University and hospital labs keep asking us for a six-axis collaborative arm that carries an ultrasound probe and a depth camera. The camera finds the skin and the arm sets the probe on it. They'd buy it from our catalogue at about 25,000 euros, so parts and assembly should stay under 9,000. Plan on 3,000 arms a year. The probe mount is different: each lab gets a single set, made round its own probe.

It needs 850 mm of reach, 5 kg of payload including the tooling, 180°/s at every joint and ±0.05 mm repeatability. The base and wrist joints should turn a full turn either way, the elbow 140° either way. It presses the probe on with 5 to 15 N and has to know how hard it's pressing. If the power goes, it must hold its load, yet give way when someone forces it. Keep it under 23 kg with the tooling on. IP54, 0 to 50 °C.

It goes on our 165 mm round bench pads, which have four M8 threads and two 8 mm pins on a 132 mm circle. Our control box gives 48 V and trips at 12 A. The tool face is ISO 9409-1-50-4-M6. The first probe is a wireless convex one, 126 mm long, with a 26 x 37 mm grip and a 61 mm wide head. The camera is 42 x 42 x 23 mm with two M3 threads 20 mm apart on its back, and a 22 x 19 x 9 mm plug moulded on its 6 mm USB cable. Labs clamp their own gadgets on 21.2 mm MIL-STD-1913 rails, so give them some. We're robot builders with lathes and mills. We can't pay for separate tooling for every joint, and our assemblers shouldn't have to shim or adjust anything.

## Design

**What the arm has to carry**

1. **Worst pose.** The links are 425 and 392.2 mm, and the wrist adds 99.7 mm, so the tool axis reaches 917 mm from the shoulder axis. With wrist 1 bent by 45° the flange gets to 817 + 141 = 958 mm, where the payload asks 5 x 9.81 x 0.958 = 47 N m of the shoulder. The arm's own weight adds about 60 N m by estimate, so 107 N m in all. Wrist 1 has a lever of √(99.7² + 99.6²) = 141 mm: 6.9 N m for the payload and about 2.4 for the wrist itself.

2. **Precision.** 0.05 mm at 917 mm is 11 arc seconds. A planetary gear with 3 arc minutes of play would let the tool wander 0.8 mm. I take strain wave gears, which have practically no play.

**Two joint sizes for six axes**

3. **One size or three?** Six large joints would need the least tooling, but three of them at the wrist add about 7 kg at 0.85 m, some 60 N m. The shoulder would then need over 160 N m, above its gear's 140 N m mean limit. The elbow needs only about 45 N m and could have a middle size, but that is a third set of dies. So three large joints drive base, shoulder and elbow, and three small ones the wrist.

4. **Drives.** 180°/s through 100:1 is 3,000 rpm.

| | Large | Small |
|---|---|---|
| Needed, level at full reach | 107 N m | 9.3 N m |
| Motor | 1.4 N m | 0.3 N m |
| Held without a time limit | 112 N m | 14 N m |
| Controller's peak | 150 N m | 28 N m |
| Gear, full-life rating | 87 N m | 10 N m |

   The large motor gives 1.4 x 100 x 0.8 = 112 N m at 80 % efficiency; the small joint is limited by its gear. Crossed roller bearings take the tilt: at the base, 2 x 107 N m / 70 mm of rollers is 3.1 kN, against 24 kN static.

5. **A stack that sets itself.** From the output inward come bearing, gear, motor, brake and encoders. Gear mount, gear ring, stator carrier and support plate centre one on the next. Dowels clock the mount, carrier and plate, and four long screws clamp them. Turned shoulders and standoffs of fixed length set every encoder gap, so nobody shims.

**Holding still, yet giving way**

6. **Brake.** When power is lost, a sprung pin drops between four teeth on the motor's shaft. The toothed ring is pinched between two friction linings: 2 x 0.35 x 100 N x 23.3 mm = 1.6 N m, or 160 N m at a large joint. The small joint slips at 20 N m. A rigidly fixed ring would hold too, but could not yield. A fixed wave spring and a retaining ring set the pressure without adjustment.

**Knowing the contact force**

7. **One sensor at the flange.** Torque sensors in all six joints cost six times over, and the shoulder's would look for 5 N x 0.958 m = 4.8 N m on top of 107 N m. Instead, the tool flange hangs on three 7 x 7.5 mm spokes with strain gauges. Their ends are 1.8 mm leaves, so side forces bend them rather than stretch them. Behind the flange rim a 0.2 mm gap closes when the flange is tilted too hard, and spares the spokes. The sensor feels nothing that the links hit, so the controller also compares each motor's current with what the pose and motion ask, and stops the arm when the two part, as when it strikes or squeezes someone. How far they may part is set by test: those forces are to be tested against ISO/TS 15066 and may cost speed.

**Links and seams**

8. **T-shaped housings and plain tubes.** Each housing holds a joint in its barrel and a neighbouring tube or joint in its branch. Wrist 2 has a 77.6 mm branch instead of 51 mm, which carries the tool 26.6 mm further from the forearm's plane. It costs one more casting die; everything inside is shared.

9. **Tubes.** The upper tube is 84 mm across with a 3 mm wall. At 150 N m its plain wall sees 150,000 / 14,900 = 10 MPa, so stiffness rules. The forearm is 70 mm with a 5 mm wall, which leaves 4 mm for the M3 threads in its wrist end.

10. **Seams.** A spigot sits in a socket, clocked by one pin and held by eleven radial screws under a rubber ring. Outside flanges would stand proud of the smooth skin. At turning seams, foam presses a PTFE ring on the housing's end face.

11. **Foot.** It is 149 mm across. The M8 heads lie in notches cut into its rim, so it fits the pad without a wider flange.

**Wires inside, camera cable outside**

12. **Bus.** Power and an RS-485 pair run from board to board through hollow shafts with 16 and 8 mm bores, and lie loose to take the twist. A slit grommet at each shaft and a tie or gland beyond it grip them, so no twist reaches a crimp. How many full turns they last, over as little as 101 mm, is to be tested. Doubled AWG20 wires bear the box's 12 A; from the elbow on, a 5 A fuse protects single ones.

13. **Camera.** Its moulded plug cannot pass an 8 mm bore. The cable runs outside and slides through 9 mm eyes strapped to both tubes, with a spare loop behind the base.

**Probe and camera mount**

14. **Holder.** Two halves close round the probe and a dovetail on the flange adapter. Rubber pads press the probe into the upper half, so its place does not depend on screw torque. Each half carries an accessory rail. The camera rides on one, 61.5 mm beside the tool axis and looking along it.

**Making**

- Housings, stator carriers, support plates: die-cast A380, with seats turned afterwards. 3,000 to 9,000 of each a year pay for the dies; walls and ribs need draft.
- Elbow counterpart: gravity die-cast A356 round a sand core, since a straight core cannot leave its bend.
- Base: forged 6061, turned and milled. Tubes: turned from extruded 6061.
- Output flanges, gear mounts, tool housing: turned 6061. Tool flange and flexure: 7075, turned and milled.
- Shafts, rotor sleeves, brake hubs: turned 42CrMo4. The output shafts are nitrided under the seal and ground.
- Brake rings and wire brackets: stamped. Lids: moulded polypropylene. Flat rings: moulded NBR.
- Form rings: die-cut foam. Wear rings: turned PTFE. Circuit boards: FR4.
- Probe mount: sintered PA12. One set per lab could never repay a mould.
- Bought: gears, motors, bearings, solenoids, encoder rings, seals, probe, camera.

**Assembly and service**

1. Clamp the housing's web between output bearing and gear mount; add output flange, shaft and gear.
2. Build motor, cam and slip clutch on the bench and lower them in as a unit.
3. Add support plate, solenoid, encoder rings and board.
4. Fix the arm cable in the open base, then bolt it down. Build upward, passing the plugs through each shaft and closing each seam with its radial screws and flat ring.
5. Fit wire brackets, grommets and lids.
6. Add adapter, upper half, probe, lower half and camera, and strap the camera's cable to both tubes.

For service, a lid comes off with three or four screws. Flats on the shafts return the encoder rings to the same angle.

**Check**

- Reach 850 mm: met, 917 mm.
- Payload 5 kg: to be worked out again with the brakes that power loss calls for, since their weight comes on top. With the present ones the arm carries it with its centre up to 100 mm off the flange, but there with no margin: the shoulder needs all of its 112 N m and wrist 1 13.3 of its 14, so the controller has to ease the acceleration. Further out the load must be lighter. Held outstretched like that, the gears run above their full-life ratings: by the cube law the shoulder's keeps (87/112)³ = 47 % of its life and wrist 1's (10/13.3)³ = 43 %. That is at 2,000 rpm; at 3,000 the hours fall by another third, and whether they suit a lab's use is to be worked out.
- 180°/s: met by the drives' rating, 3,000 rpm, for each joint alone; several joints at full load are slowed by the 12 A, and to be tested.
- ±0.05 mm: to be tested, once the joints' errors are added up: 11 arc seconds at the shoulder alone use it up.
- Full turns: met by the joints' travel, 360° each way, but not in every pose: with the elbow folded beyond about 125°, or the tool pointing across wrist 1 or the forearm, the probe, camera or wrist would strike the arm. The controller holds the outlines of the arm and of the lab's own tooling, and refuses those poses. The camera cable can bend tightly at its plug near the ends of wrist travel and will wear there. It still needs a guide on the camera arm that keeps this bend wide, and a longer spare loop: the present one pays out 0.6 m, while base and wrists all turned fully can wind up about 2π x (61 + 3 x 40.5) = 1,150 mm.
- Elbow 140°: met, about 160°, but beyond 125° only with the probe turned clear of the arm.
- 5 to 15 N, known: not shown. The spokes give about 0.3 microstrain a newton, so 5 N is only 1.5. The gauges' noise and drift must be worked out against that, and the spokes made thinner if they drown it, before the test.
- Power loss: missed, since the arm can sink before it holds. The brakes hold even with the load 100 mm off the flange and the linings worn by 0.3 mm: about 136 against 112 N m at the shoulder and 16 against 13.3 at wrist 1. Each brake may turn a whole tooth pitch first, 0.9° at its joint, so at full reach shoulder, elbow and wrist 1 together can let the flange sink about 26 mm. That can crush a patient under the probe, and a fifth of margin is thin for dry friction: spring-applied friction brakes without play, their gap set by the maker, must replace pin and teeth, and must hold at the lowest friction yet slip at the highest before the gears suffer. They may cost length, weight and heat, and make the arm stiffer to push.
- Giving way: met by the present slip clutches, but stiffly, and to be worked out again for the new brakes. At full reach it takes about 170 N sideways at the flange, where the base slips, and 210 N upward, where wrist 1 slips first. Someone pinned may not manage that, so a battery pack with a button for each joint sits between the control box and the arm's cable. While a button is held, the pack cuts off the box, feeds the arm and tells that joint's board to lift its brake, with all motors off, and a helper holds the arm. A pin that its tooth pinches may stay down, so the pack can be relied on only with the new brakes.
- Under 23 kg: met as drawn, 19.9 kg estimated without the cable to the box. That leaves 3.1 kg for what the six new brakes add, to be worked out with them.
- IP54, 0 to 50 °C: to be tested. What the motors can hold at 50 °C must be worked out first, since the shoulder has no torque to spare.
- Bench pad, tool face, probe, camera and rails: met by their sizes: a 149 mm foot on the 165 mm pad with its holes on 132 mm, four M6 on 50 mm, a seat for the 26 x 37 mm grip, camera screws 20 mm apart and 21.2 mm rails. The camera's view past the holder is to be tested.
- 48 V, 12 A: one shoulder at full load and speed takes 107 x 3.14 = 336 W, or 7 A before losses. With elbow and wrist 1 lifting too it is (107 + 45 + 9.3) x 3.14 / 0.8 = 633 W, or 13 A, which would trip the box and leave the arm to its brakes in mid-lift. So the controller adds up the currents that the boards report, and slows all joints together to hold the sum under 11 A, or 528 W. Boards and tool socket take about 50 W of that, which leaves such a lift 478 / 633 = 76 % of full speed, or 136°/s, before the motors' own losses. All axes together to be tested.
- Tooling and adjustment: tooling met, with two joint sizes and three housing dies for six joints. There are no shims, but whether the tolerances leave the encoders their 0.5 mm of air is to be worked out.
- Cost: not costed; parts and assembly, with the new brakes and battery pack, must be priced against the 9,000 euros before release. Two joint sizes, shared castings and a single force sensor serve it.

**Open points**

The model that follows still lacks brakes without play, the battery pack, and the camera cable's guide and longer spare loop. The arm must not be sold before it has them all, nor before its stop on contact has passed its test.

design.py (build123d, millimetres) builds the pieces and their assembly, and ends with product, the parts list, where each made piece names the folder of its shop programs. Its other words: bodies: what moves as one, the first standing still; joins: how the copies of a body hold; joints: a tree, each at 0 in the pose drawn; stops: copies that meet at the end of a range; couples: gears, screws, belts and cables; order: each copy with the way it comes from, and how far; show: about six seconds of the product at work; stands: false if it is held, hung or bolted down; mounted: what a wall, door or bench holds; yearly: how many are made in a year; spec: the ratings, loads, sizes and flows of such a product; drives: what moves each axis; tools: tool points with their payload; harnesses: wires and cables with their ends, holds and runs, cut to length; tolerances: datums, sizes and fits that matter, by piece. Part 1 of 4:

FILE: design.py
"""Six-axis collaborative arm, 850 mm reach and 5 kg payload, with an ultrasound probe and a depth camera."""

from functools import cache
from math import cos, hypot, pi, radians, sin, tan

from build123d import *


class Sizes:
    """A group of named sizes."""

    def __init__(self, **sizes):
        self.__dict__.update(sizes)


# ---------------------------------------------------------------- axes
SHOULDER_HEIGHT = 162.5
UPPER_ARM = 425
FOREARM = 392.2
FOREARM_OFFSET = 7
WRIST_1_OFFSET = 133.3
WRIST_2_OFFSET = 99.7
FLANGE_OFFSET = 99.6
POSE = {"base": -2, "shoulder": -9.5, "elbow": 50, "wrist 1": -13, "wrist 2": 90, "wrist 3": 2.5}  # from standing straight up
TRAVEL, ELBOW_TRAVEL = 360, 160  # each way; the elbow's module turns 360 too, but in the arm the wrist meets the shoulder at about 160
SPEED = 180
RATIO = 100
SUPPLY_VOLTS = 48

# ---------------------------------------------------------------- fits and threads
FIT, SEAM_FIT = 0.01, 0.02  # off the radius of a pilot, and of a seam's spigot
RING_FIT = 0.005  # by which the radius of a seat is tight on a bearing's ring
BOND = 0.025  # glue line
LEAD = 0.5  # lead-in chamfer
EDGE = 0.3  # broken edge
PITCH = {2: 0.4, 3: 0.5, 4: 0.7, 5: 0.8, 6: 1, 8: 1.25}
CLEAR = {2: 2.4, 3: 3.4, 4: 4.5, 5: 5.5, 6: 6.6, 8: 8.5}
CAP_HEAD = {2: (3.8, 1.5), 3: (5.5, 2.5), 4: (7, 3), 5: (8.5, 4), 6: (10, 5), 8: (13, 6)}  # ISO 4762: across, key
SUNK_HEAD = {3: (6.72, 2), 4: (8.96, 2.5)}  # ISO 10642: across, key
BUTTON_HEAD = {3: (5.7, 1.65, 2), 4: (7.6, 2.2, 2.5), 6: (10.5, 3.3, 4)}  # ISO 7380: across, high, key
SET_SCREW = (2, 3)  # ISO 4026
NUT_FLATS, NUT_HIGH, LOCK_NUT_HIGH = 5.5, 2.4, 4  # ISO 4032 and ISO 10511 M3
WASHER = (6.4, 12, 1.6)  # ISO 7089 M6: bore, across, thick
SEALING_WASHER = (3.2, 6, 0.5)  # DIN 433 M3
STANDOFF_FLATS, STANDOFF_STUD = 5.5, 5

# ---------------------------------------------------------------- seams
# A spigot sits in a socket, clocked by a pin and held by radial screws under a flat ring. z = 0 is the socket's end.
LARGE_SEAM = Sizes(r=58, band=12, bore=53.5, depth=11.5, hollow=46.5, screw=4, length=10)
ELBOW_SEAM = Sizes(r=47, band=11, bore=42.5, depth=10.5, hollow=35.5, screw=4, length=10)
SMALL_SEAM = Sizes(r=37.5, band=8.5, bore=34, depth=8, hollow=28, screw=3, length=8)
SEAM_PLACES = 12  # the pin and eleven screws
SEAM_PIN, SEAM_PIN_LENGTH, SEAM_SLOT = 3, 8, 3.1
SEAM_SINK = 0.2  # screw heads and pin lie this far under the flat ring
GROOVE, FLAT_RING = 1, 1.2
FLAT_RING_GRIP = 0.5  # its bore is moulded so much smaller than its seat
SEAM_GAP = 0.7  # socket's end to the turning housing
WEAR_RING, FORM_RING, FORM_SQUEEZED, FORM_WIDE = 0.5, 2, 1.35, 3.2
CORE_DRAFT, CARRIER_DRAFT, RIB_DRAFT, RIB_ROOT = 1, 0.8, 1.8, 0.8
CAST_LAND = 1.2  # shoulder behind a socket's bore

# ---------------------------------------------------------------- joint modules
# z runs from the output seam to the lid, x toward the branch. Bolt circles: (radius, count, first angle, thread, length).
# Cap screws are 12.9. The tie screws stand between ribs of the stator carrier and take 4 N m (M4) and 1.3 N m (M3), so that the stack holds 140 and 38 N m by friction.
# A dowel in each of its joints clocks it and takes what is left of the brake pin's blow.
# The gears are of the high-torque series. rated is their figure for full life at 2000 rpm; they bear 140 and 14 N m as a mean, and 204 and 36 N m at every start and stop.
# holding is what motor and gear give together without a time limit, and peak is the controller's limit. 5 kg held level at full reach ask 107 and 9.3 N m,
# or 112 and 13.3 with their centre 100 mm off the flange; there the controller eases the acceleration, and a load that stands out further must be lighter.
# The cup's screws carry 275 and 53 N m by friction, and its two dowels another 128 and 40.
# Plugs on the drive board: power by the shaft and by the branch, data likewise, motor, brake, and on the large one the wrist's fused supply.
FLANGE_TOP, RACE_SEAT = 1, 2
REGISTER_DEEP, WEB_PLAY = 2, 0.25  # the gear mount passes the web with play, and is centred by the output bearing itself
BOARD, BOARD_GAP = 1.6, 6
BOARD_PIN, BOARD_PIN_HOLE, BOARD_PIN_SLOT = (2, 10), 2.05, 2.6  # two dowels place the board, one in a hole and one in a slot
ENCODER_GAP, ENCODER_HIGH = 1.5, 3  # board to magnet ring: a 1 mm read head and 0.5 of air
POLE_PAIRS, TRACKS_APART = 32, 3.6  # each ring's master track has poles of its read head's width; the nonius track, one pair short, lies inside it
MOTOR_LIP_CLEAR = 0.5  # the large motor ring has its nonius track on a lip over the sleeve's end (motor_lip: thick, play), so far off the shaft
MOTOR_RING_HIGH, ENCODER_HUB, SET_SCREW_ANGLE = 4, 3.5, 157  # set screws hold both rings, so that the joint can be opened
SHAFT_FLAT, SHAFT_FLAT_LONG = 0.3, 3.6  # for the set screws: each ring goes back at the same angle
SLEEVE_SHOULDER, SLEEVE_LEAD = 0.75, 0.1  # the motor's ring seats on a shoulder of the rotor sleeve
SEAL_TRACK = 3  # the output shaft is nitrided under its seal and so far beyond both its faces
ENCODER_LIP, SHAFT_EDGE = 0.7, 0.2  # the output's ring seats with a lip on the shaft's end; it is rounded for the wires
TIE_POST_HIGH, TIE_POST_LAND = 10, 3  # two posts carry the wire bracket, the inner one aside where the magnet rings need its room; the board's notch begins so far from the outer one
BRACKET, BRACKET_EYE, BRACKET_FOOT, BRACKET_THROAT = 2, 12, 9.5, 5  # the eye is open, and the grommet is pushed in with the wires in it
GROMMET_HOLE, GROMMET_RIM, GROMMET_LIP, GROMMET_SLIT = 6, 8.5, 1, 0.1
GROMMET_BORES = dict(zip(POSE, (4.5, 4.5, 3.5, 3.5, 3.5, 3)))  # each under the width of its two leads
WEB_PIN, WEB_PIN_PROUD = (3, 8), 3  # it lets the gear mount into the web one way only
WAVE_WASHER = 0.6  # working height
# Slip clutch: a wave spring (working height, free height, N) presses the toothed ring between two linings, and a retaining ring closes it; nothing is set by hand.
# At a friction of 0.35 it slips at 1.6 and 0.2 N m, 160 and 20 N m at the joint; 0.3 mm of wear takes 15 and 19 % off that.
LINING, CLUTCH_PLAY, RETAINER_GROOVE, HUB_LAND = 0.5, 0.1, 0.5, 0.5
PIN_CLEAR, PIN_THROUGH = 1, 0.3  # the brake's pin and the nose that guides it end so far over the teeth
BRAKE_TEETH, TOOTH_ANGLE = 4, 45
NOTCH_CORNER = 3.5
MOTOR_SLOTS, MOTOR_POLES, AIR_GAP, MAGNET_OVERHANG = 18, 16, 0.6, 1
LID_WALL, LID_LIP, LID_LIP_HIGH, LID_NOTCH = 2.2, 2.5, 5.2, 6.6
LID_RIB, LID_PAD = 0.4, (142, 15, 83, 0.3)  # on the small lid: a rib under the lowest screw, and a pad (angle, wide, top, proud)
# The lid presses a sponge ring on the housing's milled rim, 28 % along the axis, so that its growth with warmth only slides the ring and adds a little squeeze.
# The ring lies in the lid, between a wall and a row of ribs.
LID_CORD, LID_CORD_SQUEEZED, LID_CORD_IN = 2.5, 1.8, 1.35  # its middle lies so far inside the barrel's skin
RIM_LAP, LID_PLAY, LID_HOVER = 1.2, 0.5, 0.5  # the lip laps the barrel, with play; the groove's edges stay so far over the rim
GROOVE_RIBS, GROOVE_RIB, GROOVE_DRAFT = 16, (0.8, 1), 0.6  # deep and wide at the tip
BLEND_SPREAD = 0.6  # the blend between barrel and branch widens toward the flanks

LARGE = Sizes(
    name="Large", seam=LARGE_SEAM, r=LARGE_SEAM.r, out=65, crotch=(2, 1.2),
    rim=102, slant=21, top=127, tilt=9, lid_draft=6, lid_edge=9,
    post_r=49, posts={45: 25, 135: 10, 225: 10, 315: 25},
    # housing's inside
    mouth=52.5, web=5, register=37, bore=53.2, inner=52.5,
    # crossed roller bearing and output
    race_r=48, race_wide=15, roller_r=35, roller=6, flange_web=6,
    race_screws=(43, 12, 15, 4, 25), output_screws=(26, 8, 22.5, 5, 14),
    shaft_collar=12, shaft_pilot=10, shaft_r=9.5, shaft_bore=8, shaft_press=0.03,
    # strain wave gear, size 25
    gear_r=42.5, gear_wide=10, pitch_r=31.75, cup=21, cup_wall=0.7, boss_r=20, boss=5, gear_recess=5.5,
    gear_screws=(37.5, 12, 0, 4, 18), cup_screws=(15, 8, 0, 6, 14), cup_pins=(17, 2, 22.5, 4, 10),
    seal=(19, 32, 7), front=(40, 52, 7), rear=(25, 32, 4),
    # motor
    stator_r=42.5, gap_r=31.5, rotor_bore=25.5, stack_z=62.5, stack=13, coil=5.5,
    carrier_wall=3, carrier_floor=3, carrier_top=90, carrier_flange=5, sleeve_bore=10.5, sleeve_pilot=12.5,
    rotor_screws=(16.5, 4, 0, 3, 30), tie_screws=(49, 4, 30, 4, 55), carrier_rib=2, carrier_boss=7, carrier_pin=(48, 1, 160, 4, 10),
    # brake and encoders
    hub_z=74.5, hub=11, hub_r=21, hub_flat=20, hub_flange=1.5, lining_r=25.5, preload=1, clutch_spring=(1.6, 3.6, 100), retainer=0.8,
    ring=1.5, ring_r=27.5, tooth_r=34.5, tooth=8,
    plate_z=88.5, plate=5, solenoid=(32, 180), solenoid_r=8, solenoid_high=16, nose=(10, 1), pin=4, board_pins=(49, 2, 68),
    read_head="iC-MU150", pole=1.5, encoder_r=17, motor_lip=(1.2, 0.1),
    notch_r=46, notch=14, lead_angle=90, tie=5, bracket_posts=(24, 40), post_aside=0,
    plugs={"J1": (23, -16), "J2": (37, -19), "J3": (24, 14), "J4": (37, 17), "J5": (10, 32), "J6": (-28, -27), "J7": (10, -27)},
    # drive, at the output
    rated=87, holding=112, peak=150)
SMALL = Sizes(
    name="Small", seam=SMALL_SEAM, r=SMALL_SEAM.r, out=48.7, crotch=(4, 1.2),
    rim=72.5, slant=22, top=101, tilt=8, lid_draft=3, lid_edge=7,
    post_r=29.5, posts={60: 15, 180: 10, 300: 15},
    # housing's inside
    mouth=32.5, web=4, register=22, bore=33.6, inner=33,
    # crossed roller bearing and output
    race_r=31, race_wide=10, roller_r=20, roller=4, flange_web=4.5,
    race_screws=(27, 8, 22.5, 3, 16), output_screws=(15, 8, 22.5, 3, 10),
    shaft_collar=6.75, shaft_pilot=5.5, shaft_r=5, shaft_bore=4, shaft_press=0.018,
    # strain wave gear, size 14
    gear_r=25, gear_wide=6, pitch_r=17.8, cup=18, cup_wall=0.45, boss_r=12, boss=3, gear_recess=3,
    gear_screws=(22, 8, 0, 3, 12), cup_screws=(9, 6, 0, 4, 10), cup_pins=(9.5, 2, 30, 3, 8),
    seal=(10, 19, 5), front=(25, 32, 4), rear=(15, 21, 4),
    # motor
    stator_r=25, gap_r=17.5, rotor_bore=14, stack_z=47.5, stack=10, coil=4,
    carrier_wall=2.5, carrier_floor=2.5, carrier_top=68.5, carrier_flange=4, sleeve_bore=5.5, sleeve_pilot=7.5,
    rotor_screws=(10.5, 4, 0, 2, 25), tie_screws=(30, 4, 45, 3, 45), carrier_rib=1.5, carrier_boss=5.5, carrier_pin=(29.5, 1, 160, 3, 8),
    # brake and encoders
    hub_z=57.5, hub=7.5, hub_r=13.5, hub_flat=12.7, hub_flange=1, lining_r=16.5, preload=0.6, clutch_spring=(1.1, 2.7, 19), retainer=0.6,
    ring=1, ring_r=17.5, tooth_r=23, tooth=5,
    plate_z=67.5, plate=4, solenoid=(21.5, 240), solenoid_r=6.5, solenoid_high=14, nose=(6, 0.75), pin=3, board_pins=(30, 2, 80),
    read_head="iC-MU", pole=1.28, encoder_r=14.5, motor_lip=(0, 0),
    notch_r=28, notch=11, lead_angle=110, tie=4, bracket_posts=(17.7, 22.7), post_aside=-5,
    plugs={"J1": (13.5, -13), "J2": (22.5, -13), "J3": (15, 11), "J4": (23, 12.5), "J5": (1.5, 20), "J6": (-23.5, -16)},
    # drive, at the output
    rated=10, holding=14, peak=28)

for j in (LARGE, SMALL):  # levels that follow from the stack
    j.race_z = FLANGE_TOP + 1
    j.web_z = j.race_z + j.race_wide
    j.mount_z = j.web_z + j.web
    j.web_bore = j.register + WEB_PLAY
    j.pilot_z = j.web_z - REGISTER_DEEP + EDGE
    j.cup_z = j.web_z + 1
    j.gear_z = j.cup_z + j.cup
    j.gear_top = j.gear_z + j.gear_wide
    j.carrier_z = j.gear_z + j.gear_recess
    j.front_z = j.gear_top + 2
    j.sleeve_z = j.front_z + j.front[2]
    j.hub_top = j.hub_z + j.hub
    j.teeth_z = j.hub_top - j.hub_flange - LINING - j.ring
    j.preload_z = j.teeth_z - LINING - j.preload
    j.spring_z = j.preload_z - j.clutch_spring[0]
    j.retainer_z = j.spring_z - j.retainer
    j.rear_z = j.hub_top + HUB_LAND
    j.plate_top = j.plate_z + j.plate
    j.board_z = j.plate_top + BOARD_GAP
    j.board_top = j.board_z + BOARD
    j.sleeve_top = j.board_z - ENCODER_GAP - sum(j.motor_lip)
    j.sleeve_flat = SHAFT_FLAT_LONG - sum(j.motor_lip)
    j.motor_ring_z = j.board_z - ENCODER_GAP - MOTOR_RING_HIGH
    j.read_r = POLE_PAIRS * j.pole / pi - TRACKS_APART / 2
    j.output_ring_z = j.board_top + ENCODER_GAP
    j.shaft_top = j.output_ring_z + ENCODER_HIGH + ENCODER_HUB - ENCODER_LIP
    j.web_pin = (j.race_screws[0], 1, 180, *WEB_PIN)
    j.upper_pin_z = j.plate_top - LEAD - j.carrier_pin[4]
    j.pin_deep = j.carrier_pin[4] / 2 + 1
    j.flange_z = FLANGE_TOP - j.flange_web
    j.nose_long = j.plate_top - j.teeth_z - j.ring - PIN_CLEAR
    j.stroke = PIN_CLEAR + j.ring + PIN_THROUGH

# ---------------------------------------------------------------- links
LARGE_BRANCH = 73
SHORT_BRANCH = WRIST_2_OFFSET - SMALL.out
LONG_BRANCH = WRIST_1_OFFSET - FOREARM_OFFSET - SMALL.out
BASE_HIGH = SHOULDER_HEIGHT - LARGE.out
BASE_R, BASE_SKIRT, BASE_SEAT = 74.5, 14, 17
BASE_BOLTS = (66, 4, 45, 8)
BENCH_TOP = 2.5  # the bench screws are broken off so far under the bench's face
BASE_NOTCH_R, BASE_NOTCH_FLARE, BASE_NOTCH_FLOOR, BASE_RECESS = 7.5, 50, 23, 14  # the heads lie in recesses, which are open to the rim
BASE_HOLLOW, BASE_CEILING, BASE_BULKHEAD = 55, 71, 6
BASE_DOWEL, BASE_DOWEL_DEEP = 8, 8
BASE_LOBES, BASE_LOBE_AT, BASE_LOBE_R, BASE_LOBE_DEEP = (20, 70, 110, 160, 200, 250, 290, 340), 53, 12, 26
BASE_CABLE_WAY, BASE_THREAD = (10, 12), (16, 1.5)
ARM_CABLE, JACKET_PROUD, GLAND_FLATS, GLAND_HIGH, RELIEF_LONG = 7.5, 2, 18, 21, 16  # the fixed cable hangs from a gland, and bends to the notch at five diameters
ELBOW_DROP, ELBOW_REACH, ELBOW_WALL = LARGE_BRANCH - FOREARM_OFFSET, 71, 4.5
UPPER_TUBE = Sizes(length=UPPER_ARM - 2 * LARGE_BRANCH, r=42, wall=3, ends=((LARGE_SEAM, 3, 19), (LARGE_SEAM, 3, 19)))  # ends: seam, collar, flare
FOREARM_TUBE = Sizes(length=FOREARM - ELBOW_REACH - SHORT_BRANCH, r=35, wall=5, ends=((ELBOW_SEAM, 3, 15), (SMALL_SEAM, 1, 9)))
TUBE_BLEND = 8
STRAP_WIDE, STRAP_THICK, STRAP_TAB, CAMERA_CABLE = 22, 2, (62, 21, 1.2), 6
BUCKLE_EYE, BUCKLE_WALL, BUCKLE_HOOP = 9, 2, 3  # each strap holds a hard buckle on its tube, and the camera's cable slides through it
UPPER_TAB, FOREARM_TAB = -80, 130  # degrees from the cable

# ---------------------------------------------------------------- tool flange, ISO 9409-1-50-4-M6
TOOL_LENGTH = FLANGE_OFFSET - SMALL.out
FLANGE_R, FLANGE_PROUD, FLANGE_THICK = 31.5, 6.5, 9
FLANGE_RECESS, FLANGE_RECESS_DEEP, FLANGE_PIN, FLANGE_PIN_DEEP = 31.5, 6, 6, 6.5
FLANGE_BOLTS, FLANGE_SINK = (25, 4, 45, 6, 12), 8
TOOL_CHAMFER = 2.5
TOOL_SLOT_Z, TOOL_SLOT, TOOL_SLOT_DEEP = -17, 4, 0.8
SENSOR_NECK, SENSOR_Z, SENSOR_THICK, LEAF_RELIEF = 15, -33, 7.5, 0.5
O_RING, O_RING_SQUEEZED = 1.5, 1.2  # round the flange's neck
# Three spokes end in leaves, so that each bends both ways and takes little side force along its length: about 0.3 microstrain a newton.
# The wrist's 28 N m stress them to 130 MPa in tilt and 75 in twist; twist sets them only at 190 N m, long after the joint has given way.
STOP_GAP = 0.2  # behind the flange: its rim lands on the housing at 50 N m of tilt, under half of what would set the spokes
SENSOR_RIM, SENSOR_R, SENSOR_SEAT, SENSOR_CORNER, SENSOR_MOUTH = 24, 32.5, 2, 2, 13
SPOKES, SPOKE, LEAF, LEAF_SLOT, LEAF_ARC = (60, 180, 300), 7, 1.8, 2.7, 34
SENSOR_RIM_SCREWS, SENSOR_HUB_SCREWS = [(28.5, 3, first, 3, 12) for first in (-20, 20)], (10, 6, 30, 4, 14)  # all in blind holes
SENSOR_RIM_PIN, SENSOR_HUB_PIN = (28.5, 1, 120, 3, 8), (12, 1, 0, 3, 8)  # dowels clock the flexure and the flange
SENSOR_PILOT, SENSOR_PILOT_HIGH = 5, 2
TOOL_POST_R, TOOL_POSTS, TOOL_BOARD_R = 28.5, (86, 206, 326), 32
TOOL_TIE_POST = -4.5
TOOL_BOARD_Z = SENSOR_Z + SENSOR_THICK + BOARD_GAP
TOOL_NOTCH_R, TOOL_NOTCH = 25, 10
TOOL_PLUGS = {"J1": (0, -27), "J2": (0, 18), "J3": (9, 0), "J4": (-14, 0)}  # bus power, bus data, tool socket, gauges
TOOL_PEGS = (1.7, 2.5, 7.18)  # of the Nano-Fit socket J1: across, apart, before its pins
TOOL_SOCKET_Z, TOOL_SOCKET_THREAD, TOOL_SOCKET_FACE = -28, (8, 1), 11

# ---------------------------------------------------------------- probe holder and camera: z from the flange face, x toward the camera
ADAPTER_PLATE, ADAPTER_R, ADAPTER_HIGH, ADAPTER_SCALLOP = 4, 27, 24, 6.5
TENON_NECK, TENON_LONG, TENON_HIGH, TENON_KEY = 14, 26, 7, 4
TENON_SCREW, TENON_SCREW_X, TENON_NUT_X = 16, 17, 4  # each half has a screw of its own into the tenon
HOLDER_SPLIT, HOLDER_LAND = 0.4, 6.5  # each half stops so far short of the middle, but for a land round each screw
PROBE_PADS, PAD, PAD_SQUEEZE, PROBE_PLAY = (50, 96), (12, 2), 0.4, 0.4  # rubber in the lower half presses the probe into the upper
PRINT_PLAY, RAIL_PLAY, RAIL_RELIEF, JAW_SLIT, CLAMP_BACK = 0.2, 0.15, 0.5, 1.2, 4
HOLDER_CROWN, HOLDER_EDGE, HOLDER_END = 22, 2.5, 137
HOLDER_NECK = (ADAPTER_HIGH, ADAPTER_R, 13, 23.5)  # z, half the width at the seam, and x and y of the edge where the flank meets the crown
HOLDER_ROWS = ((32, 29.5, 16, 26), (67, 28.5, 16, 26), (102, 28.5, 16, 26.5), (HOLDER_END, 29.5, 15.5, 28))
MOUTH_R, MOUTH_SET_BACK = 100, 4  # the lips end in a hollow arc
HOLDER_SCREWS, HOLDER_SCREW_Y = (55, 97), 22
HOLDER_SCREW, HOLDER_SCREW_SEAT, HOLDER_NUT_X = 25, 11, 9.5  # the screws come from below, into nuts that lie in slots
LUG_POCKET, LUG_POCKET_X, LUG_POCKET_FLOOR = (24, 22, 5), 2, 25.5  # high, long, corner
LUG, LUG_Y, LUG_SET_BACK, LUG_WINDOW, LUG_WINDOWS_APART = (17, 18, 2.5), 29, 3, (3, 8), 7
RIDGE, RIDGE_R, RIDGE_Y, RIDGE_GAP = (42, 116), 5, 26, 1.5  # from, to
PROBE_KEYS_Z, PROBE_KEYS = 73, (10, 20, 1.5)  # its keypad lets the probe in one way only
PROBE_START, PROBE_NECK, PROBE_TIP = 35, 122, 161
PROBE_GRIP, PROBE_HEAD, PROBE_CURVE = (26, 37), (22, 61), 52
RAIL_WIDE, RAIL_NECK, RAIL_HIGH, RAIL_PITCH, RAIL_SLOT, RAIL_SLOT_DEEP = 21.2, 15.6, 7, 10, 5.2, 3  # accessory rail, MIL-STD-1913
RAIL_X, RAIL_START, RAIL_SLOTS, RAIL_FLANK = HOLDER_CROWN, ADAPTER_HIGH, 5, (1.5, 4.3)
CLAMP_WIDE, CLAMP_FOOT, CLAMP_HIGH = 27, 1, 11
CROSS_SCREW = RAIL_HIGH - RAIL_SLOT_DEEP + 1.7  # above a rail's foot
ARM_CLAMP, ARM_CLAMP_HIGH, ARM_SCREWS = (-9.5, 14), 14, (0, RAIL_PITCH)  # the clamp lies under the camera
ARM_ROOT, ARM_SET_BACK, ARM_START, ARM_SLOTS = (8, 18), 16, 12, 4
ARM_ROOT_WIDE, ARM_BOLT = 25, (12, -14)  # a bolt crosses the root; rail and clamp are printed as one round it
CAMERA_SIDE, CAMERA_DEEP, CAMERA_CORNER, CAMERA_EYES, CAMERA_SCREWS = 42, 23, 7, 18, 20
CAMERA_SHIFT, CAMERA_GLASS, CAMERA_PORT, CAMERA_SEAM = -2.5, 0.8, 7, 14
CAMERA_PLUG = (22, 19, 9)  # angled USB plug: high, long, thick
BOOT_CURVE, BOOT_BEND, BOOT_ASIDE = 15, 95, 35
USB_TONGUE = (12.3, 5.4, 1.9)  # USB 3 micro-B
USB_LOCK, USB_LOCK_X, USB_LOCK_DEEP = 2, -9, 4  # the M2 screw lock of a USB3 Vision socket
LOCK_HEAD = (4.5, 5)  # across, long
SHOE_HIGH, SHOE_ENDS = 12, (-15, 15)
PLATE_WIDE, PLATE_LONG, PLATE_THICK, PLATE_Z, PLATE_AHEAD = 52, 48, 3, 54, 4

UP = (Align.CENTER, Align.CENTER, Align.MIN)
DOWN = (Align.CENTER, Align.CENTER, Align.MAX)
CUT = Mode.SUBTRACT


# ================================================================ sketches and features that pieces share
def section(*corners, rounds=()):
    """Half section of a round piece through corners (r, z) or (r, z, chamfer); rounds lists (r, z, radius)."""
    with BuildSketch(Plane.XZ) as half:
        area = sum(a[0] * b[1] - b[0] * a[1] for a, b in zip(corners, corners[1:] + corners[:1]))
        Polygon(*[c[:2] for c in (corners if area > 0 else corners[::-1])], align=None)
        for r, z, size in [c for c in corners if len(c) == 3]:
            chamfer(half.vertices().sort_by_distance((r, z, 0))[0], size)
        for r, z, size in rounds:
            fillet(half.vertices().sort_by_distance((r, z, 0))[0], size)
    return half.sketch


def ring_section(inner, outer, low, high):
    return section((inner, low), (outer, low), (outer, high), (inner, high))


def turned(half):
    with BuildPart() as piece:
        revolve(half, Axis.Z)
    return piece.part


def slope(angle):
    return tan(radians(angle))


def polar(r, angle, z=0):
    return (r * cos(radians(angle)), r * sin(radians(angle)), z)


def circle_of(screws, z=0):
    r, count, first = screws[:3]
    return [polar(r, first + k * 360 / count, z) for k in range(count)]


def clearance_holes(screws, z, depth):
    with Locations(*circle_of(screws, z)):
        Cylinder(CLEAR[screws[3]] / 2, abs(depth), align=UP if depth > 0 else DOWN, mode=CUT)


def tapped_holes(screws, z, depth):
    with Locations(*circle_of(screws, z)):
        Cylinder(screws[3] / 2, abs(depth), align=UP if depth > 0 else DOWN, mode=CUT)


def dowel_holes(pins, z, depth, play=0):
    tapped_holes((*pins[:3], pins[3] + 2 * play), z, depth)


def counterbore(d):
    """Across and deep, for a cap screw."""
    return CAP_HEAD[d][0] + (0.5 if d > 2 else 0.4), d + 0.2


def thread_depth(screws, grip):
    return screws[4] - grip + 2 * PITCH[screws[3]]


def notches(r, wide, angles):
    """Cable ways, open to the rim."""
    with BuildSketch() as ways:
        for angle in angles:
            with PolarLocations(r, 1, angle):
                RectangleRounded(30, wide, NOTCH_CORNER, align=(Align.MIN, Align.CENTER))
    return ways.sketch


def slanted(z, angle):
    return Plane((0, 0, z), x_dir=(cos(radians(angle)), 0, sin(radians(angle))), z_dir=(-sin(radians(angle)), 0, cos(radians(angle))))


def seam_places(seam):
    """Under the flat ring, z outward: the pin first, then the screws."""
    return [Rot(0, 0, k * 360 / SEAM_PLACES) * Pos(seam.r - GROOVE - SEAM_SINK, 0, -seam.band / 2) * Rot(0, 90, 0) for k in range(SEAM_PLACES)]


def socket_corners(seam):
    """From the flat ring's shoulder over the end to the bottom of the bore."""
    return (seam.r - GROOVE, -seam.band), (seam.r - GROOVE, 0), (seam.bore, 0, LEAD), (seam.bore, -seam.depth)


@cache
def socket_seats(seam):
    with BuildPart() as seats:
        revolve(ring_section(seam.r - GROOVE, seam.r + 2, -seam.band, 1), Axis.Z)
        revolve(section((0, 1), (seam.bore + LEAD + 1, 1), (seam.bore, -LEAD), (seam.bore, -seam.depth), (0, -seam.depth)), Axis.Z)
    return seats.part


def slot_depth(seam):
    return seam.band / 2 + SEAM_PIN / 2 + 0.5


@cache
def socket_holes(seam):
    head, hole, wall = SUNK_HEAD[seam.screw][0] / 2, CLEAR[seam.screw] / 2, seam.r - seam.bore
    countersunk = turned(section((0, 0.3), (head + 0.3, 0.3), (hole, hole - head), (hole, -wall), (0, -wall)))
    with BuildPart() as holes:
        with Locations(*seam_places(seam)[1:]):
            add(countersunk)
        with Locations((seam.bore, 0, 0)):
            Box(2 * wall, SEAM_SLOT, 2 * slot_depth(seam))
    return holes.part


@cache
def spigot_holes(seam):
    pin, *screws = seam_places(seam)
    with BuildPart() as holes:
        with Locations(*screws):
            Cylinder(seam.screw / 2, seam.r - seam.hollow, align=DOWN)
        with Locations(pin):
            Cylinder(SEAM_PIN / 2, seam.r - seam.hollow, align=DOWN)
    return holes.part


def branch_socket(j, branch):
    return Pos(branch, 0, j.out) * Rot(0, 90, 0)


# ================================================================ housings and lids
@cache
def housing_skin(j, branch, stock=0):
    """Barrel and branch, of one diameter, with a blend between them."""
    with BuildPart() as skin:
        for angle in range(-88, 89, 11):
            w, y, _ = polar(j.r, angle)
            low, high, end = SEAM_GAP - stock, j.out + j.r + 15, branch + stock
            with BuildSketch(Plane.XZ.offset(y)) as tee:
                Polygon((-w, low), (w, low), (w, j.out - w), (end, j.out - w), (end, j.out + w), (w, j.out + w), (w, high), (-w, high), align=None)
                for side, crotch in zip((-1, 1), j.crotch):
                    fillet(tee.vertices().sort_by_distance((w, j.out + side * w, 0))[0], crotch + BLEND_SPREAD * (j.r - w))
        loft()
    return skin.part


@cache
def above_rim(j, stock=0):
    """What lies over the slanted rim."""
    with BuildPart() as above:
        with Locations((j.r + LID_LIP, 0, 0)):
            Box(3 * j.r, 4 * j.r, 4 * j.out, align=(Align.MAX, Align.CENTER, Align.MIN))
        split(bisect_by=slanted(j.rim + RIM_LAP, j.slant).offset(stock))
    return above.part


def motor_room_section(j, stock=0):
    top, floor = j.out + j.r + 20, j.mount_z + stock
    return section((0, floor), (j.bore, floor, 2 * stock) if stock else (j.bore, floor), (j.bore + (top - floor) * slope(CORE_DRAFT), top), (0, top))


def housing_mouth_corners(j):
    """From the end face over the bearing's seat to the web's bore."""
    seat = j.web_z - RACE_SEAT
    return (j.mouth, SEAM_GAP), (j.mouth, seat), (j.race_r, seat, LEAD), (j.race_r, j.web_z), (j.web_bore, j.web_z), (j.web_bore, j.mount_z + 1)


@cache
def branch_room(j, branch):
    """The hollow of the branch, open to the motor room above the web."""
    mouth = j.seam.bore - CAST_LAND + (j.seam.depth + 2) * slope(CORE_DRAFT)
    with BuildPart() as room:
        with Locations(branch_socket(j, 0)):
            Cone(mouth - (branch + 2) * slope(CORE_DRAFT), mouth, branch + 2, align=UP)
        Cylinder(j.r - 1, j.mount_z + 1, rotation=(0, 0, 180), align=UP, mode=CUT)
    return room.part


def housing(j, branch):
    with BuildPart() as case:
        add(housing_skin(j, branch, LEAD))
        split(bisect_by=Plane.XY.offset(SEAM_GAP))
        split(bisect_by=Plane.YZ.offset(branch), keep=Keep.BOTTOM)
        add(above_rim(j), mode=CUT)
        revolve(motor_room_section(j), Axis.Z, mode=CUT)
        revolve(section((0, 0), (j.mouth, 0), *housing_mouth_corners(j)[1:], (0, j.mount_z + 1)), Axis.Z, mode=CUT)
        add(branch_room(j, branch), mode=CUT)
        for circle in (j.race_screws, j.web_pin):
            clearance_holes(circle, j.web_z, j.web)
        with Locations(branch_socket(j, branch)):
            add(socket_seats(j.seam), mode=CUT)
            add(socket_holes(j.seam), mode=CUT)
    return case.part


def lid_cone(j, r, draft, top, edge=0):
    """A drafted plug of radius r at the rim, from well under the rim up to the plane top."""
    reach = j.r
    with BuildPart() as plug:
        with Locations((j.r * slope(j.slant) * slope(draft), 0, j.rim)):
            Cone(r + reach * slope(draft), r - reach * slope(draft), 2 * reach)
        split(bisect_by=top, keep=Keep.BOTTOM)
        if edge:
            fillet(plug.faces().filter_by(GeomType.PLANE).sort_by(Axis.Z)[-1].edges(), edge)
    return plug.part


def lid_notches(j, wall=0):
    """The screws' notches, open to the lid's edge; with wall, their backs."""
    with BuildPart() as cuts:
        for angle, post in j.posts.items():
            with BuildSketch(Plane.XY.offset(j.board_top + post + LID_WALL - wall)):
                with PolarLocations(j.post_r + 10, 1, angle):
                    SlotCenterToCenter(20, LID_NOTCH + 2 * wall)
            extrude(amount=20, taper=-3)
    return cuts.part


def lid_relief(j, angle, wide, top, r, draft):
    """A strip of a cone that stands proud of the lid's wall."""
    cone = lid_cone(j, r, draft, Plane.XY.offset(top))
    with BuildPart() as strip:
        with BuildSketch(Plane.XY.offset(top)):
            with PolarLocations(j.r, 1, angle):
                Rectangle(j.r / 2, wide)
        extrude(amount=-j.r, taper=-GROOVE_DRAFT)
        add(cone, mode=Mode.INTERSECT)
    return strip.part


@cache
def lid_skin(j):
    with BuildPart() as skin:
        add(lid_cone(j, j.r + 1, j.lid_draft, slanted(j.top, j.tilt), j.lid_edge))
        if j is SMALL:
            add(lid_relief(j, 180, LID_NOTCH, j.board_top + j.posts[180], j.r + 1 + LID_RIB, j.lid_draft))
            add(lid_relief(j, *LID_PAD[:3], j.r + 1 - LID_PAD[3], j.lid_draft / 2))
        add(lid_notches(j), mode=CUT)
        split(bisect_by=slanted(j.rim + 1, j.slant))
        add(lid_cone(j, j.r + LID_LIP, 1.5, slanted(j.rim + LID_LIP_HIGH, j.slant), 1.2))
        split(bisect_by=slanted(j.rim, j.slant))
    return skin.part


def over_rim(j, high):
    return slanted(j.rim + RIM_LAP + high / cos(radians(j.slant)), j.slant)


def groove_ribs(j):
    """They run down the wall, and their tips stand inside the ring."""
    inside = j.r - LID_CORD_IN - LID_CORD / 2
    with BuildPart() as ribs:
        for k in range(GROOVE_RIBS):
            angle = (k + 0.5) * 360 / GROOVE_RIBS
            rim = j.rim + RIM_LAP + polar(inside, angle)[0] * slope(j.slant)
            with BuildSketch(Plane.XY.offset(rim + 2 * LID_HOVER)):
                with PolarLocations(inside, 1, angle):
                    Rectangle(*GROOVE_RIB, align=(Align.MAX, Align.CENTER))
            extrude(amount=j.r, taper=-GROOVE_DRAFT)
    return ribs.part


@cache
def lid_room(j):
    middle = j.r - LID_CORD_IN
    with BuildPart() as room:
        add(lid_cone(j, j.r + 1 - LID_WALL, j.lid_draft, slanted(j.top - LID_WALL, j.tilt), j.lid_edge - LID_WALL))
        add(lid_cone(j, middle - LID_CORD / 2, 1, slanted(j.top, j.tilt)), mode=Mode.INTERSECT)
        add(lid_notches(j, LID_WALL), mode=CUT)
        split(bisect_by=slanted(j.rim + 1, j.slant))
        add(lid_cone(j, middle + LID_CORD / 2, 1, over_rim(j, LID_CORD_SQUEEZED)))
        add(lid_cone(j, j.r + LID_PLAY, 1, over_rim(j, LID_HOVER)))
        add(groove_ribs(j), mode=CUT)
    return room.part


def lid_screw_seats(j):
    return [polar(j.post_r, angle, j.board_top + post + LID_WALL) for angle, post in j.posts.items()]


def lid(j):
    with BuildPart() as cover:
        add(lid_skin(j))
        add(lid_room(j), mode=CUT)
        with Locations(*lid_screw_seats(j)):
            Cylinder(CLEAR[3] / 2, 2 * LID_WALL + 1, mode=CUT)
    return cover.part


def lid_o_ring(j):
    r = j.r - LID_CORD_IN
    with BuildPart() as cord:
        with BuildLine() as path:
            for start in (0, 180):
                add(Edge.make_ellipse(r / cos(radians(j.slant)), r, over_rim(j, LID_CORD_SQUEEZED / 2), start, start + 180))
        with BuildSketch(Plane(path.wire() @ 0, z_dir=path.wire() % 0)):
            Circle(LID_CORD / 2)
        sweep(path=path.wire())
    return cord.part


def flat_ring_section(seam):
    seat = seam.r - GROOVE
    return section((seat - FLAT_RING_GRIP, -seam.band), (seat + FLAT_RING, -seam.band, EDGE), (seat + FLAT_RING, 0, EDGE), (seat - FLAT_RING_GRIP, 0))


# ================================================================ base, tubes and elbow counterpart
def base_section():
    seam = LARGE_SEAM
    socket = [(c[0], c[1] + BASE_HIGH, *c[2:]) for c in socket_corners(seam)]
    land, deck, thread = seam.bore - CAST_LAND, BASE_CEILING + BASE_BULKHEAD, BASE_THREAD[0] / 2
    return section((BASE_HOLLOW, 0, LEAD), (BASE_R, 0, LEAD), (BASE_R, BASE_SKIRT), (seam.r, BASE_HIGH - seam.band), *socket,
                   (land, BASE_HIGH - seam.depth), (land, deck), (thread, deck), (thread, BASE_CEILING), (BASE_HOLLOW, BASE_CEILING),
                   rounds=[(land, deck, 4), (BASE_HOLLOW, BASE_CEILING, 6)])


def bolt_notch():
    """Round behind the bolt and flaring outward, along x."""
    apex, far = BASE_BOLTS[0] - BASE_NOTCH_R / sin(radians(BASE_NOTCH_FLARE)), BASE_R + 15
    half = (far - apex) * slope(BASE_NOTCH_FLARE)
    with BuildSketch() as notch:
        Polygon((apex, 0), (far, -half), (far, half), align=None)
        fillet(notch.vertices().sort_by(Axis.X)[0], BASE_NOTCH_R)
    return notch.sketch


def make_base():
    with BuildPart() as base:
        revolve(base_section(), Axis.Z)
        with BuildSketch(Plane.XY.offset(BASE_NOTCH_FLOOR)):
            with PolarLocations(0, BASE_BOLTS[1], BASE_BOLTS[2]):
                add(bolt_notch())
        extrude(amount=BASE_HIGH, mode=CUT)
        with BuildSketch(Plane.XY.offset(BASE_SEAT)):
            with PolarLocations(BASE_BOLTS[0] + BASE_RECESS / 2, *BASE_BOLTS[1:3]):
                SlotCenterToCenter(BASE_RECESS, BASE_RECESS)
        extrude(amount=BASE_NOTCH_FLOOR - BASE_SEAT, mode=CUT)
        clearance_holes(BASE_BOLTS, 0, BASE_SEAT)
        with PolarLocations(BASE_BOLTS[0], 2):
            Cylinder(BASE_DOWEL / 2, BASE_DOWEL_DEEP, align=UP, mode=CUT)
        with Locations(*[polar(BASE_LOBE_AT, angle) for angle in BASE_LOBES]):
            Cylinder(BASE_LOBE_R, BASE_LOBE_DEEP, align=UP, mode=CUT)
        Box(BASE_CABLE_WAY[0], BASE_R + 1, BASE_CABLE_WAY[1], align=(Align.CENTER, Align.MIN, Align.MIN), mode=CUT)
        with Locations((0, 0, BASE_HIGH)):
            add(socket_holes(LARGE_SEAM), mode=CUT)
    return base.part


def tube_section(tube):
    outside, inside, rounds = [], [], []
    for way, z0, (seam, collar, flare) in zip((1, -1), (0, tube.length), tube.ends):
        spigot, rim, bore = seam.bore - SEAM_FIT, seam.r - 0.5, tube.r - tube.wall
        end = z0 - way * (seam.depth - LEAD)
        outside += [(spigot, end, LEAD), (spigot, z0), (rim, z0), (rim, z0 + way * collar), (tube.r, z0 + way * flare)][::way]
        inside += [(seam.hollow, end, LEAD), (seam.hollow, z0 + way * collar), (bore, z0 + way * flare)][::way] if seam.hollow > bore else [(bore, end, LEAD)]
        rounds += [(tube.r, z0 + way * flare, TUBE_BLEND), (rim, z0 + way * collar, 3)]
    return section(*outside, *inside[::-1], rounds=rounds)


UPPER_TUBE_END = Pos(0, 0, UPPER_TUBE.length) * Rot(180, 0, 0)
FOREARM_TUBE_END = Pos(0, 0, FOREARM_TUBE.length) * Rot(0, 180, 0)


def arm_tube(tube, far_end):
    with BuildPart() as link:
        revolve(tube_section(tube), Axis.Z)
        for place, (seam, _, _) in zip((Location(), far_end), tube.ends):
            with Locations(place):
                add(spigot_holes(seam), mode=CUT)
    return link.part


def make_upper_arm_tube():
    return arm_tube(UPPER_TUBE, UPPER_TUBE_END)


def make_forearm_tube():
    return arm_tube(FOREARM_TUBE, FOREARM_TUBE_END)


ELBOW_END = Pos(ELBOW_REACH, 0, -ELBOW_DROP) * Rot(0, 90, 0)
ELBOW_SOCKETS = ((Location(), LARGE_SEAM), (ELBOW_END, ELBOW_SEAM))


def elbow_bend(wall=0, ends=0):
    """The quarter bend between the two flat rings, less wall all round; the wall grows by ends toward the sockets."""
    across, down = ELBOW_REACH - ELBOW_SEAM.band, ELBOW_DROP - LARGE_SEAM.band
    with BuildPart() as bend:
        for angle in range(0, 91, 10):
            c, s, _ = polar(1, angle)
            sweep_r = across * c * c + down * s * s
            with BuildSketch(Plane((across - sweep_r * c, 0, -LARGE_SEAM.band - sweep_r * s), x_dir=(0, 1, 0), z_dir=(s, 0, -c))):
                Circle(LARGE_SEAM.r * c * c + ELBOW_SEAM.r * s * s - wall - ends * (c * c - s * s) ** 2)
        loft()
    return bend.part


def elbow_room():
    return elbow_bend(ELBOW_WALL, LARGE_SEAM.r - LARGE_SEAM.bore + CAST_LAND - ELBOW_WALL)


def make_elbow_counterpart():
    with BuildPart() as elbow:
        add(elbow_bend())
        add(elbow_room(), mode=CUT)
        for place, seam in ELBOW_SOCKETS:
            socket, holes = turned(section(*socket_corners(seam), (seam.bore - CAST_LAND + EDGE, -seam.depth), (seam.bore - CAST_LAND + EDGE, -seam.band))), socket_holes(seam)
            with Locations(place):
                add(socket)
                add(holes, mode=CUT)
    return elbow.part


# ================================================================ made pieces of a joint module
def output_flange_section(j):
    seam = j.seam
    spigot, neck, dish = seam.bore - SEAM_FIT, seam.bore - FORM_WIDE - 0.2, seam.hollow - 5
    ledge = SEAM_GAP - WEAR_RING - FORM_SQUEEZED
    return section((dish, -seam.depth, LEAD), (spigot, -seam.depth, LEAD), (spigot, ledge), (neck, ledge), (neck, FLANGE_TOP),
                   (j.shaft_pilot, FLANGE_TOP), (j.shaft_pilot, j.flange_z, LEAD), (dish, j.flange_z), rounds=[(dish, j.flange_z, 2)])


def output_flange(j):
    with BuildPart() as flange:
        revolve(output_flange_section(j), Axis.Z)
        clearance_holes(j.output_screws, j.flange_z, j.flange_web)
        add(spigot_holes(j.seam), mode=CUT)
    return flange.part


def output_shaft_seats(j, stock=0):
    """Pressed in the flange, a pilot for inner ring and cup, then plain for the seal, whose track is hard, and for the encoder's ring. All are ground."""
    pressed, pilot, plain = (r + stock for r in (j.shaft_pilot + j.shaft_press, j.shaft_pilot - FIT, j.shaft_r - FIT))
    step = j.cup_z + j.boss
    return [(pressed, j.flange_z), (pressed, FLANGE_TOP - 1), (pilot, FLANGE_TOP - 0.5), (pilot, step - 1), (plain, step), (plain, j.shaft_top)]


def output_shaft_section(j, stock=0):
    low, (*seats, end) = j.flange_z - 1.5, output_shaft_seats(j, stock)
    return section((j.shaft_bore, low, 0.8), (j.shaft_collar, low, EDGE), (j.shaft_collar, j.flange_z), *seats, (*end, SHAFT_EDGE + stock), (j.shaft_bore, j.shaft_top, EDGE))


def output_shaft(j):
    with BuildPart() as shaft:
        revolve(output_shaft_section(j), Axis.Z)
        with Locations((j.shaft_r - SHAFT_FLAT, 0, j.shaft_top)):
            Box(1, 2 * j.shaft_r, SHAFT_FLAT_LONG, align=(Align.MIN, Align.CENTER, Align.MAX), mode=CUT)
    return shaft.part


def seal_ring_radii(j):
    """Bore of both rings, the form ring's outside, the wear ring's outside."""
    return j.seam.bore - FORM_WIDE - 0.1, j.seam.bore - 0.1, j.r - (0.2 if j is SMALL else 1.5)


def form_ring(j):
    inner, outer, _ = seal_ring_radii(j)
    return turned(ring_section(inner, outer, 0, FORM_RING))


def wear_ring(j):
    inner, _, outer = seal_ring_radii(j)
    return turned(ring_section(inner, outer, 0, WEAR_RING))


def gear_mount_section(j):
    bore, relief, ledge = j.pitch_r + 1, j.roller_r + 0.3, j.cup_z + 1
    return section((bore, ledge), (relief, ledge), (relief, j.pilot_z), (j.register, j.pilot_z, EDGE), (j.register, j.mount_z), (j.inner, j.mount_z, 1), (j.inner, j.carrier_z, EDGE),
                   (j.gear_r, j.carrier_z, EDGE), (j.gear_r, j.gear_z), (bore, j.gear_z, EDGE))


def gear_mount_threads(j):
    """Bolt circle, face and depth (upward if positive)."""
    race_grip = j.race_wide + j.web - counterbore(j.race_screws[3])[1]
    return [(j.race_screws, j.mount_z, thread_depth(j.race_screws, race_grip)),
            (j.gear_screws, j.gear_z, -thread_depth(j.gear_screws, j.gear_wide)),
            (j.tie_screws, j.carrier_z, -thread_depth(j.tie_screws, j.plate_top - j.carrier_z))]


def gear_mount_dowels(j):
    """Toward the web and toward the stator carrier: place, face and depth (upward if positive)."""
    return [(j.web_pin, j.mount_z, WEB_PIN[1] - WEB_PIN_PROUD + 1), (j.carrier_pin, j.carrier_z, -j.pin_deep)]


def gear_mount(j):
    with BuildPart() as mount:
        revolve(gear_mount_section(j), Axis.Z)
        for screws, z, depth in gear_mount_threads(j):
            tapped_holes(screws, z, depth)
        for pin, z, depth in gear_mount_dowels(j):
            dowel_holes(pin, z, depth)
    return mount.part


def carrier_levels(j):
    """The bearing's lip, the floor's underside and top, the flange's underside."""
    under = j.gear_top + j.gear_screws[3] + 0.5
    return j.front_z - 1.3, under, under + j.carrier_floor, j.carrier_top - j.carrier_flange


def stator_carrier_section(j):
    """Through a rib."""
    seat, (lip, under, floor, _) = j.front[1] / 2 + FIT, carrier_levels(j)
    return section((j.gear_r, j.carrier_z, EDGE), (j.inner, j.carrier_z, EDGE), (j.inner, j.carrier_top, EDGE),
                   (j.stator_r + BOND, j.carrier_top, EDGE), (j.stator_r + BOND, j.stack_z), (j.stator_r - 1, j.stack_z), (j.stator_r - 1, floor),
                   (seat, floor, EDGE), (seat, j.front_z), (seat - 1, j.front_z), (seat - 1, lip), (seat + 1.5, lip), (seat + 1.9, under, 0.7), (j.gear_r, under))


def carrier_bays(j):
    """What is cast away under the flange: all but the wall, a rib on each side of each tie screw, and the dowel's boss."""
    flange, wall, low = carrier_levels(j)[3], j.stator_r + j.carrier_wall, j.carrier_z - 1
    high = flange - low
    with BuildPart() as bays:
        with Locations((0, 0, low)):
            Cylinder(j.inner + 2, high, align=UP)
            Cone(wall, wall + high * slope(CARRIER_DRAFT), high, align=UP, mode=CUT)
        with BuildSketch(Plane.XY.offset(low)):
            with PolarLocations(*j.tie_screws[:3]):
                with GridLocations(0, CLEAR[j.tie_screws[3]] + EDGE + 2 * high * slope(RIB_DRAFT) + j.carrier_rib, 1, 2):
                    Rectangle(2 * (j.inner - j.stator_r), j.carrier_rib)
            with PolarLocations(*j.carrier_pin[:3]):
                Rectangle(2 * (j.inner - j.stator_r), j.carrier_boss)
        extrude(amount=high + 1, taper=-RIB_DRAFT, mode=CUT)
        fillet([e for e in bays.edges() if (e @ 0.5).Z > j.carrier_z and hypot((e @ 0.5).X, (e @ 0.5).Y) < j.inner], RIB_ROOT)
    return bays.part


def lead_slot_z(j):
    return j.stack_z + j.stack + 0.3

def stator_carrier(j):
    bays, through = carrier_bays(j), j.carrier_flange + RIB_ROOT
    with BuildPart() as carrier:
        revolve(stator_carrier_section(j), Axis.Z)
        add(bays, mode=CUT)
        dowel_holes(j.carrier_pin, j.carrier_z, j.pin_deep, FIT)
        dowel_holes(j.carrier_pin, j.carrier_top, j.upper_pin_z - 1 - j.carrier_top)
        clearance_holes(j.tie_screws, j.carrier_top, -through)
        with Locations(*[polar(j.post_r, angle, j.carrier_top) for angle in j.posts]):
            Cylinder(CLEAR[3] / 2, STANDOFF_STUD / 2, align=DOWN, mode=CUT)
        with BuildSketch(Plane.XY.offset(j.carrier_top)):
            add(notches(j.notch_r, j.notch, [0]))
        extrude(amount=-through, mode=CUT)
        with Locations(Rot(0, 0, j.lead_angle) * Pos(j.stator_r, 0, lead_slot_z(j))):
            Box(30, j.notch, j.carrier_top, align=UP, mode=CUT)
    return carrier.part


def rotor_sleeve_section(j):
    pilot, nose, seat, journal = j.sleeve_pilot - RING_FIT, j.front[0] / 2 + 1, j.rotor_bore - BOND, j.rear[0] / 2 + RING_FIT
    low, collar, ring = j.sleeve_z - 2, j.stack_z - MAGNET_OVERHANG, motor_ring_bore(j) - FIT
    flare = [(nose, j.sleeve_z + 0.5), (j.rotor_bore + 1, j.sleeve_z + 0.5)] if nose < j.rotor_bore + 1 else []
    return section((j.sleeve_bore, low, EDGE), (pilot, low, EDGE), (pilot, j.sleeve_z), (nose, j.sleeve_z), *flare, (j.rotor_bore + 1, collar), (seat, collar),
                   (seat, j.hub_z, EDGE), (journal, j.hub_z), (journal, j.rear_z + j.rear[2] + LEAD), (journal - SLEEVE_LEAD, j.motor_ring_z),
                   (ring, j.motor_ring_z), (ring, j.sleeve_top, EDGE), (j.sleeve_bore, j.sleeve_top))


def motor_ring_bore(j):
    return j.rear[0] / 2 - SLEEVE_SHOULDER


def rotor_sleeve(j):
    with BuildPart() as sleeve:
        revolve(rotor_sleeve_section(j), Axis.Z)
        clearance_holes(j.rotor_screws, j.hub_z, j.sleeve_z - j.hub_z)
        with Locations(Rot(0, 0, SET_SCREW_ANGLE) * Pos(motor_ring_bore(j) - SHAFT_FLAT, 0, j.sleeve_top)):
            Box(1, j.rear[0], j.sleeve_flat, align=(Align.MIN, Align.CENTER, Align.MAX), mode=CUT)
    return sleeve.part


def brake_hub_section(j, grooved=True):
    bore, face, floor = j.rear[0] / 2 + BOND, j.hub_top - j.hub_flange, j.hub_r - RETAINER_GROOVE
    groove = [(j.hub_r, j.retainer_z), (floor, j.retainer_z), (floor, j.spring_z + CLUTCH_PLAY), (j.hub_r, j.spring_z + CLUTCH_PLAY)] if grooved else []
    return section((bore, j.hub_z, EDGE), (j.hub_r, j.hub_z, EDGE), *groove, (j.hub_r, face), (j.lining_r, face), (j.lining_r, j.hub_top),
                   (bore + 0.8, j.hub_top), (bore + 0.8, j.rear_z), (bore, j.rear_z))


def preload_bore(j):
    """It takes the hub's two flats."""
    with BuildSketch() as key:
        Circle(j.hub_r + CLUTCH_PLAY)
        Rectangle(2 * (j.hub_flat + CLUTCH_PLAY), 3 * j.hub_r, rotation=TOOTH_ANGLE, mode=Mode.INTERSECT)
        fillet([v for v in key.vertices() if abs(v.Y) > 0.01], 1)
    return key.sketch


def brake_hub(j):
    across, deep = counterbore(j.rotor_screws[3])
    with BuildPart() as hub:
        revolve(brake_hub_section(j), Axis.Z)
        with Locations((0, 0, j.hub_z)):
            with PolarLocations(j.hub_flat, 2, TOOTH_ANGLE):
                Box(2, j.hub_r, j.teeth_z - j.hub_z, align=(Align.MIN, Align.CENTER, Align.MIN), mode=CUT)
        with Locations(*circle_of(j.rotor_screws, j.hub_top)):
            CounterBoreHole(CLEAR[j.rotor_screws[3]] / 2, across / 2, deep, j.hub)
    return hub.part


def toothed_outline(j):
    with BuildSketch() as star:
        with PolarLocations(0, BRAKE_TEETH, TOOTH_ANGLE):
            Rectangle(j.tooth_r, j.tooth, align=(Align.MIN, Align.CENTER))
        fillet([v for v in star.vertices() if Vector(v).length > j.ring_r], 0.8)
        Circle(j.ring_r)
        fillet([v for v in star.vertices() if abs(Vector(v).length - j.ring_r) < 0.01 and abs(v.Y) > 0.01], 1.6)
    return star.sketch


def toothed_ring(j):
    """Thin, since it alone is stopped dead by the pin: 0.43 and 0.05 J at 3000 rpm."""
    with BuildPart() as ring:
        extrude(toothed_outline(j), j.ring)
        Hole(j.hub_r + CLUTCH_PLAY)
    return ring.part


def preload_ring(j):
    with BuildPart() as ring:
        Cylinder(j.lining_r, j.preload, align=UP)
        extrude(preload_bore(j), j.preload, mode=CUT)
    return ring.part


def support_plate_section(j):
    seat, lip, pilot = j.rear[1] / 2 + FIT, j.rear_z + j.rear[2] + WAVE_WASHER, j.stator_r + BOND - FIT
    low = j.rear_z + 0.5
    return section((seat, low, EDGE), (seat + 2.5, low, EDGE), (seat + 2.5, j.plate_z), (pilot, j.plate_z, EDGE), (pilot, j.carrier_top), (j.inner, j.carrier_top, EDGE),
                   (j.inner, j.plate_top, EDGE), (seat - 2, j.plate_top, EDGE), (seat - 2, lip), (seat, lip))


def bracket_mounts(j, z=0):
    inner, outer = j.bracket_posts
    return [(inner, j.post_aside, z), (outer, 0, z)]


def board_mounts(j, z=0):
    """The wire bracket's posts, then the lid's; each stands through the board on the support plate."""
    return [*bracket_mounts(j, z), *[polar(j.post_r, angle, z) for angle in j.posts]]


def support_plate(j):
    with BuildPart() as plate:
        revolve(support_plate_section(j), Axis.Z)
        clearance_holes(j.tie_screws, j.plate_top, -j.plate)
        dowel_holes(j.carrier_pin, j.plate_top, -j.plate, FIT)
        with Locations(*board_mounts(j, j.plate_top)):
            Hole(3 / 2, j.plate)
        with Locations(polar(*j.solenoid, j.plate_top)):
            Hole(j.nose[0] / 2, j.plate)
        with Locations(*circle_of(j.board_pins, j.plate_top)):
            Hole(BOARD_PIN[0] / 2, j.plate)
        extrude(notches(j.notch_r, j.notch, (0, j.lead_angle)), j.plate_top, mode=CUT)
    return plate.part


def drive_board_outline(j):
    with BuildSketch() as outline:
        Circle(j.inner + 0.5)
        Circle(j.shaft_r + 1, mode=CUT)
        add(notches(j.bracket_posts[1] + TIE_POST_LAND, j.notch, [0]), mode=CUT)
        add(notches(j.notch_r, j.notch, [j.lead_angle]), mode=CUT)
        with Locations(polar(*j.solenoid)):
            Circle(j.solenoid_r + 0.7, mode=CUT)
        hole, slot = circle_of(j.board_pins)
        with Locations(hole):
            Circle(BOARD_PIN_HOLE / 2, mode=CUT)
        with Locations(slot):
            SlotOverall(BOARD_PIN_SLOT, BOARD_PIN_HOLE, rotation=j.board_pins[2], mode=CUT)
    return outline.sketch


def drive_board(j):
    with BuildPart() as board:
        extrude(drive_board_outline(j), BOARD)
        with Locations(*board_mounts(j)):
            Hole(3.2 / 2)
    return board.part


def wire_bracket_outline(j):
    """From the two posts to an open eye over the hollow shaft."""
    eye, foot, tail = BRACKET_EYE / 2, BRACKET_FOOT / 2, j.bracket_posts[1] + BRACKET_FOOT / 2
    lug = [(j.bracket_posts[0] + x, j.post_aside - foot) for x in (-foot, foot)] if j.post_aside else []
    with BuildSketch() as outline:
        Polygon((-eye, -eye), *lug, (tail, -foot), (tail, foot), (-eye, eye), align=None)
        Circle(GROMMET_HOLE / 2, mode=CUT)
        Rectangle(BRACKET_EYE, BRACKET_THROAT, align=(Align.MAX, Align.CENTER), mode=CUT)
        fillet([v for v in outline.vertices() if v.X < 0], 1.2)
        fillet([v for v in outline.vertices() if v.X > eye], foot - 0.5)
    return outline.sketch


def wire_bracket(j):
    """It bears 80 N at the eye."""
    with BuildPart() as bracket:
        extrude(wire_bracket_outline(j), BRACKET)
        with Locations(*bracket_mounts(j)):
            Hole(CLEAR[3] / 2)
    return bracket.part


# ================================================================ tool flange with its force and torque sensor
def tool_housing_section():
    seam, front = SMALL_SEAM, FLANGE_PROUD - TOOL_LENGTH
    land, recess = seam.bore - 1, FLANGE_THICK + STOP_GAP - TOOL_LENGTH
    lip, groove, relief = SENSOR_NECK + EDGE, SENSOR_NECK + O_RING_SQUEEZED, SENSOR_RIM + LEAF + LEAF_RELIEF  # the leaves hang free
    return section((FLANGE_R + EDGE, front), (seam.r, front, TOOL_CHAMFER), (seam.r, -seam.band), *socket_corners(seam), (land, -seam.depth),
                   (land, SENSOR_Z + SENSOR_SEAT), (SENSOR_R, SENSOR_Z + SENSOR_SEAT, EDGE), (SENSOR_R, SENSOR_Z),
                   (relief, SENSOR_Z), (relief, SENSOR_Z - LEAF_RELIEF), (SENSOR_RIM, SENSOR_Z - LEAF_RELIEF), (SENSOR_RIM, recess + 3), (lip, recess + 3), (lip, recess + O_RING + EDGE), (groove, recess + O_RING + EDGE),
                   (groove, recess, EDGE), (FLANGE_R + EDGE, recess))


TOOL_SOCKET = Pos(SMALL.r - 0.5, 0, TOOL_SOCKET_Z) * Rot(0, 90, 0)
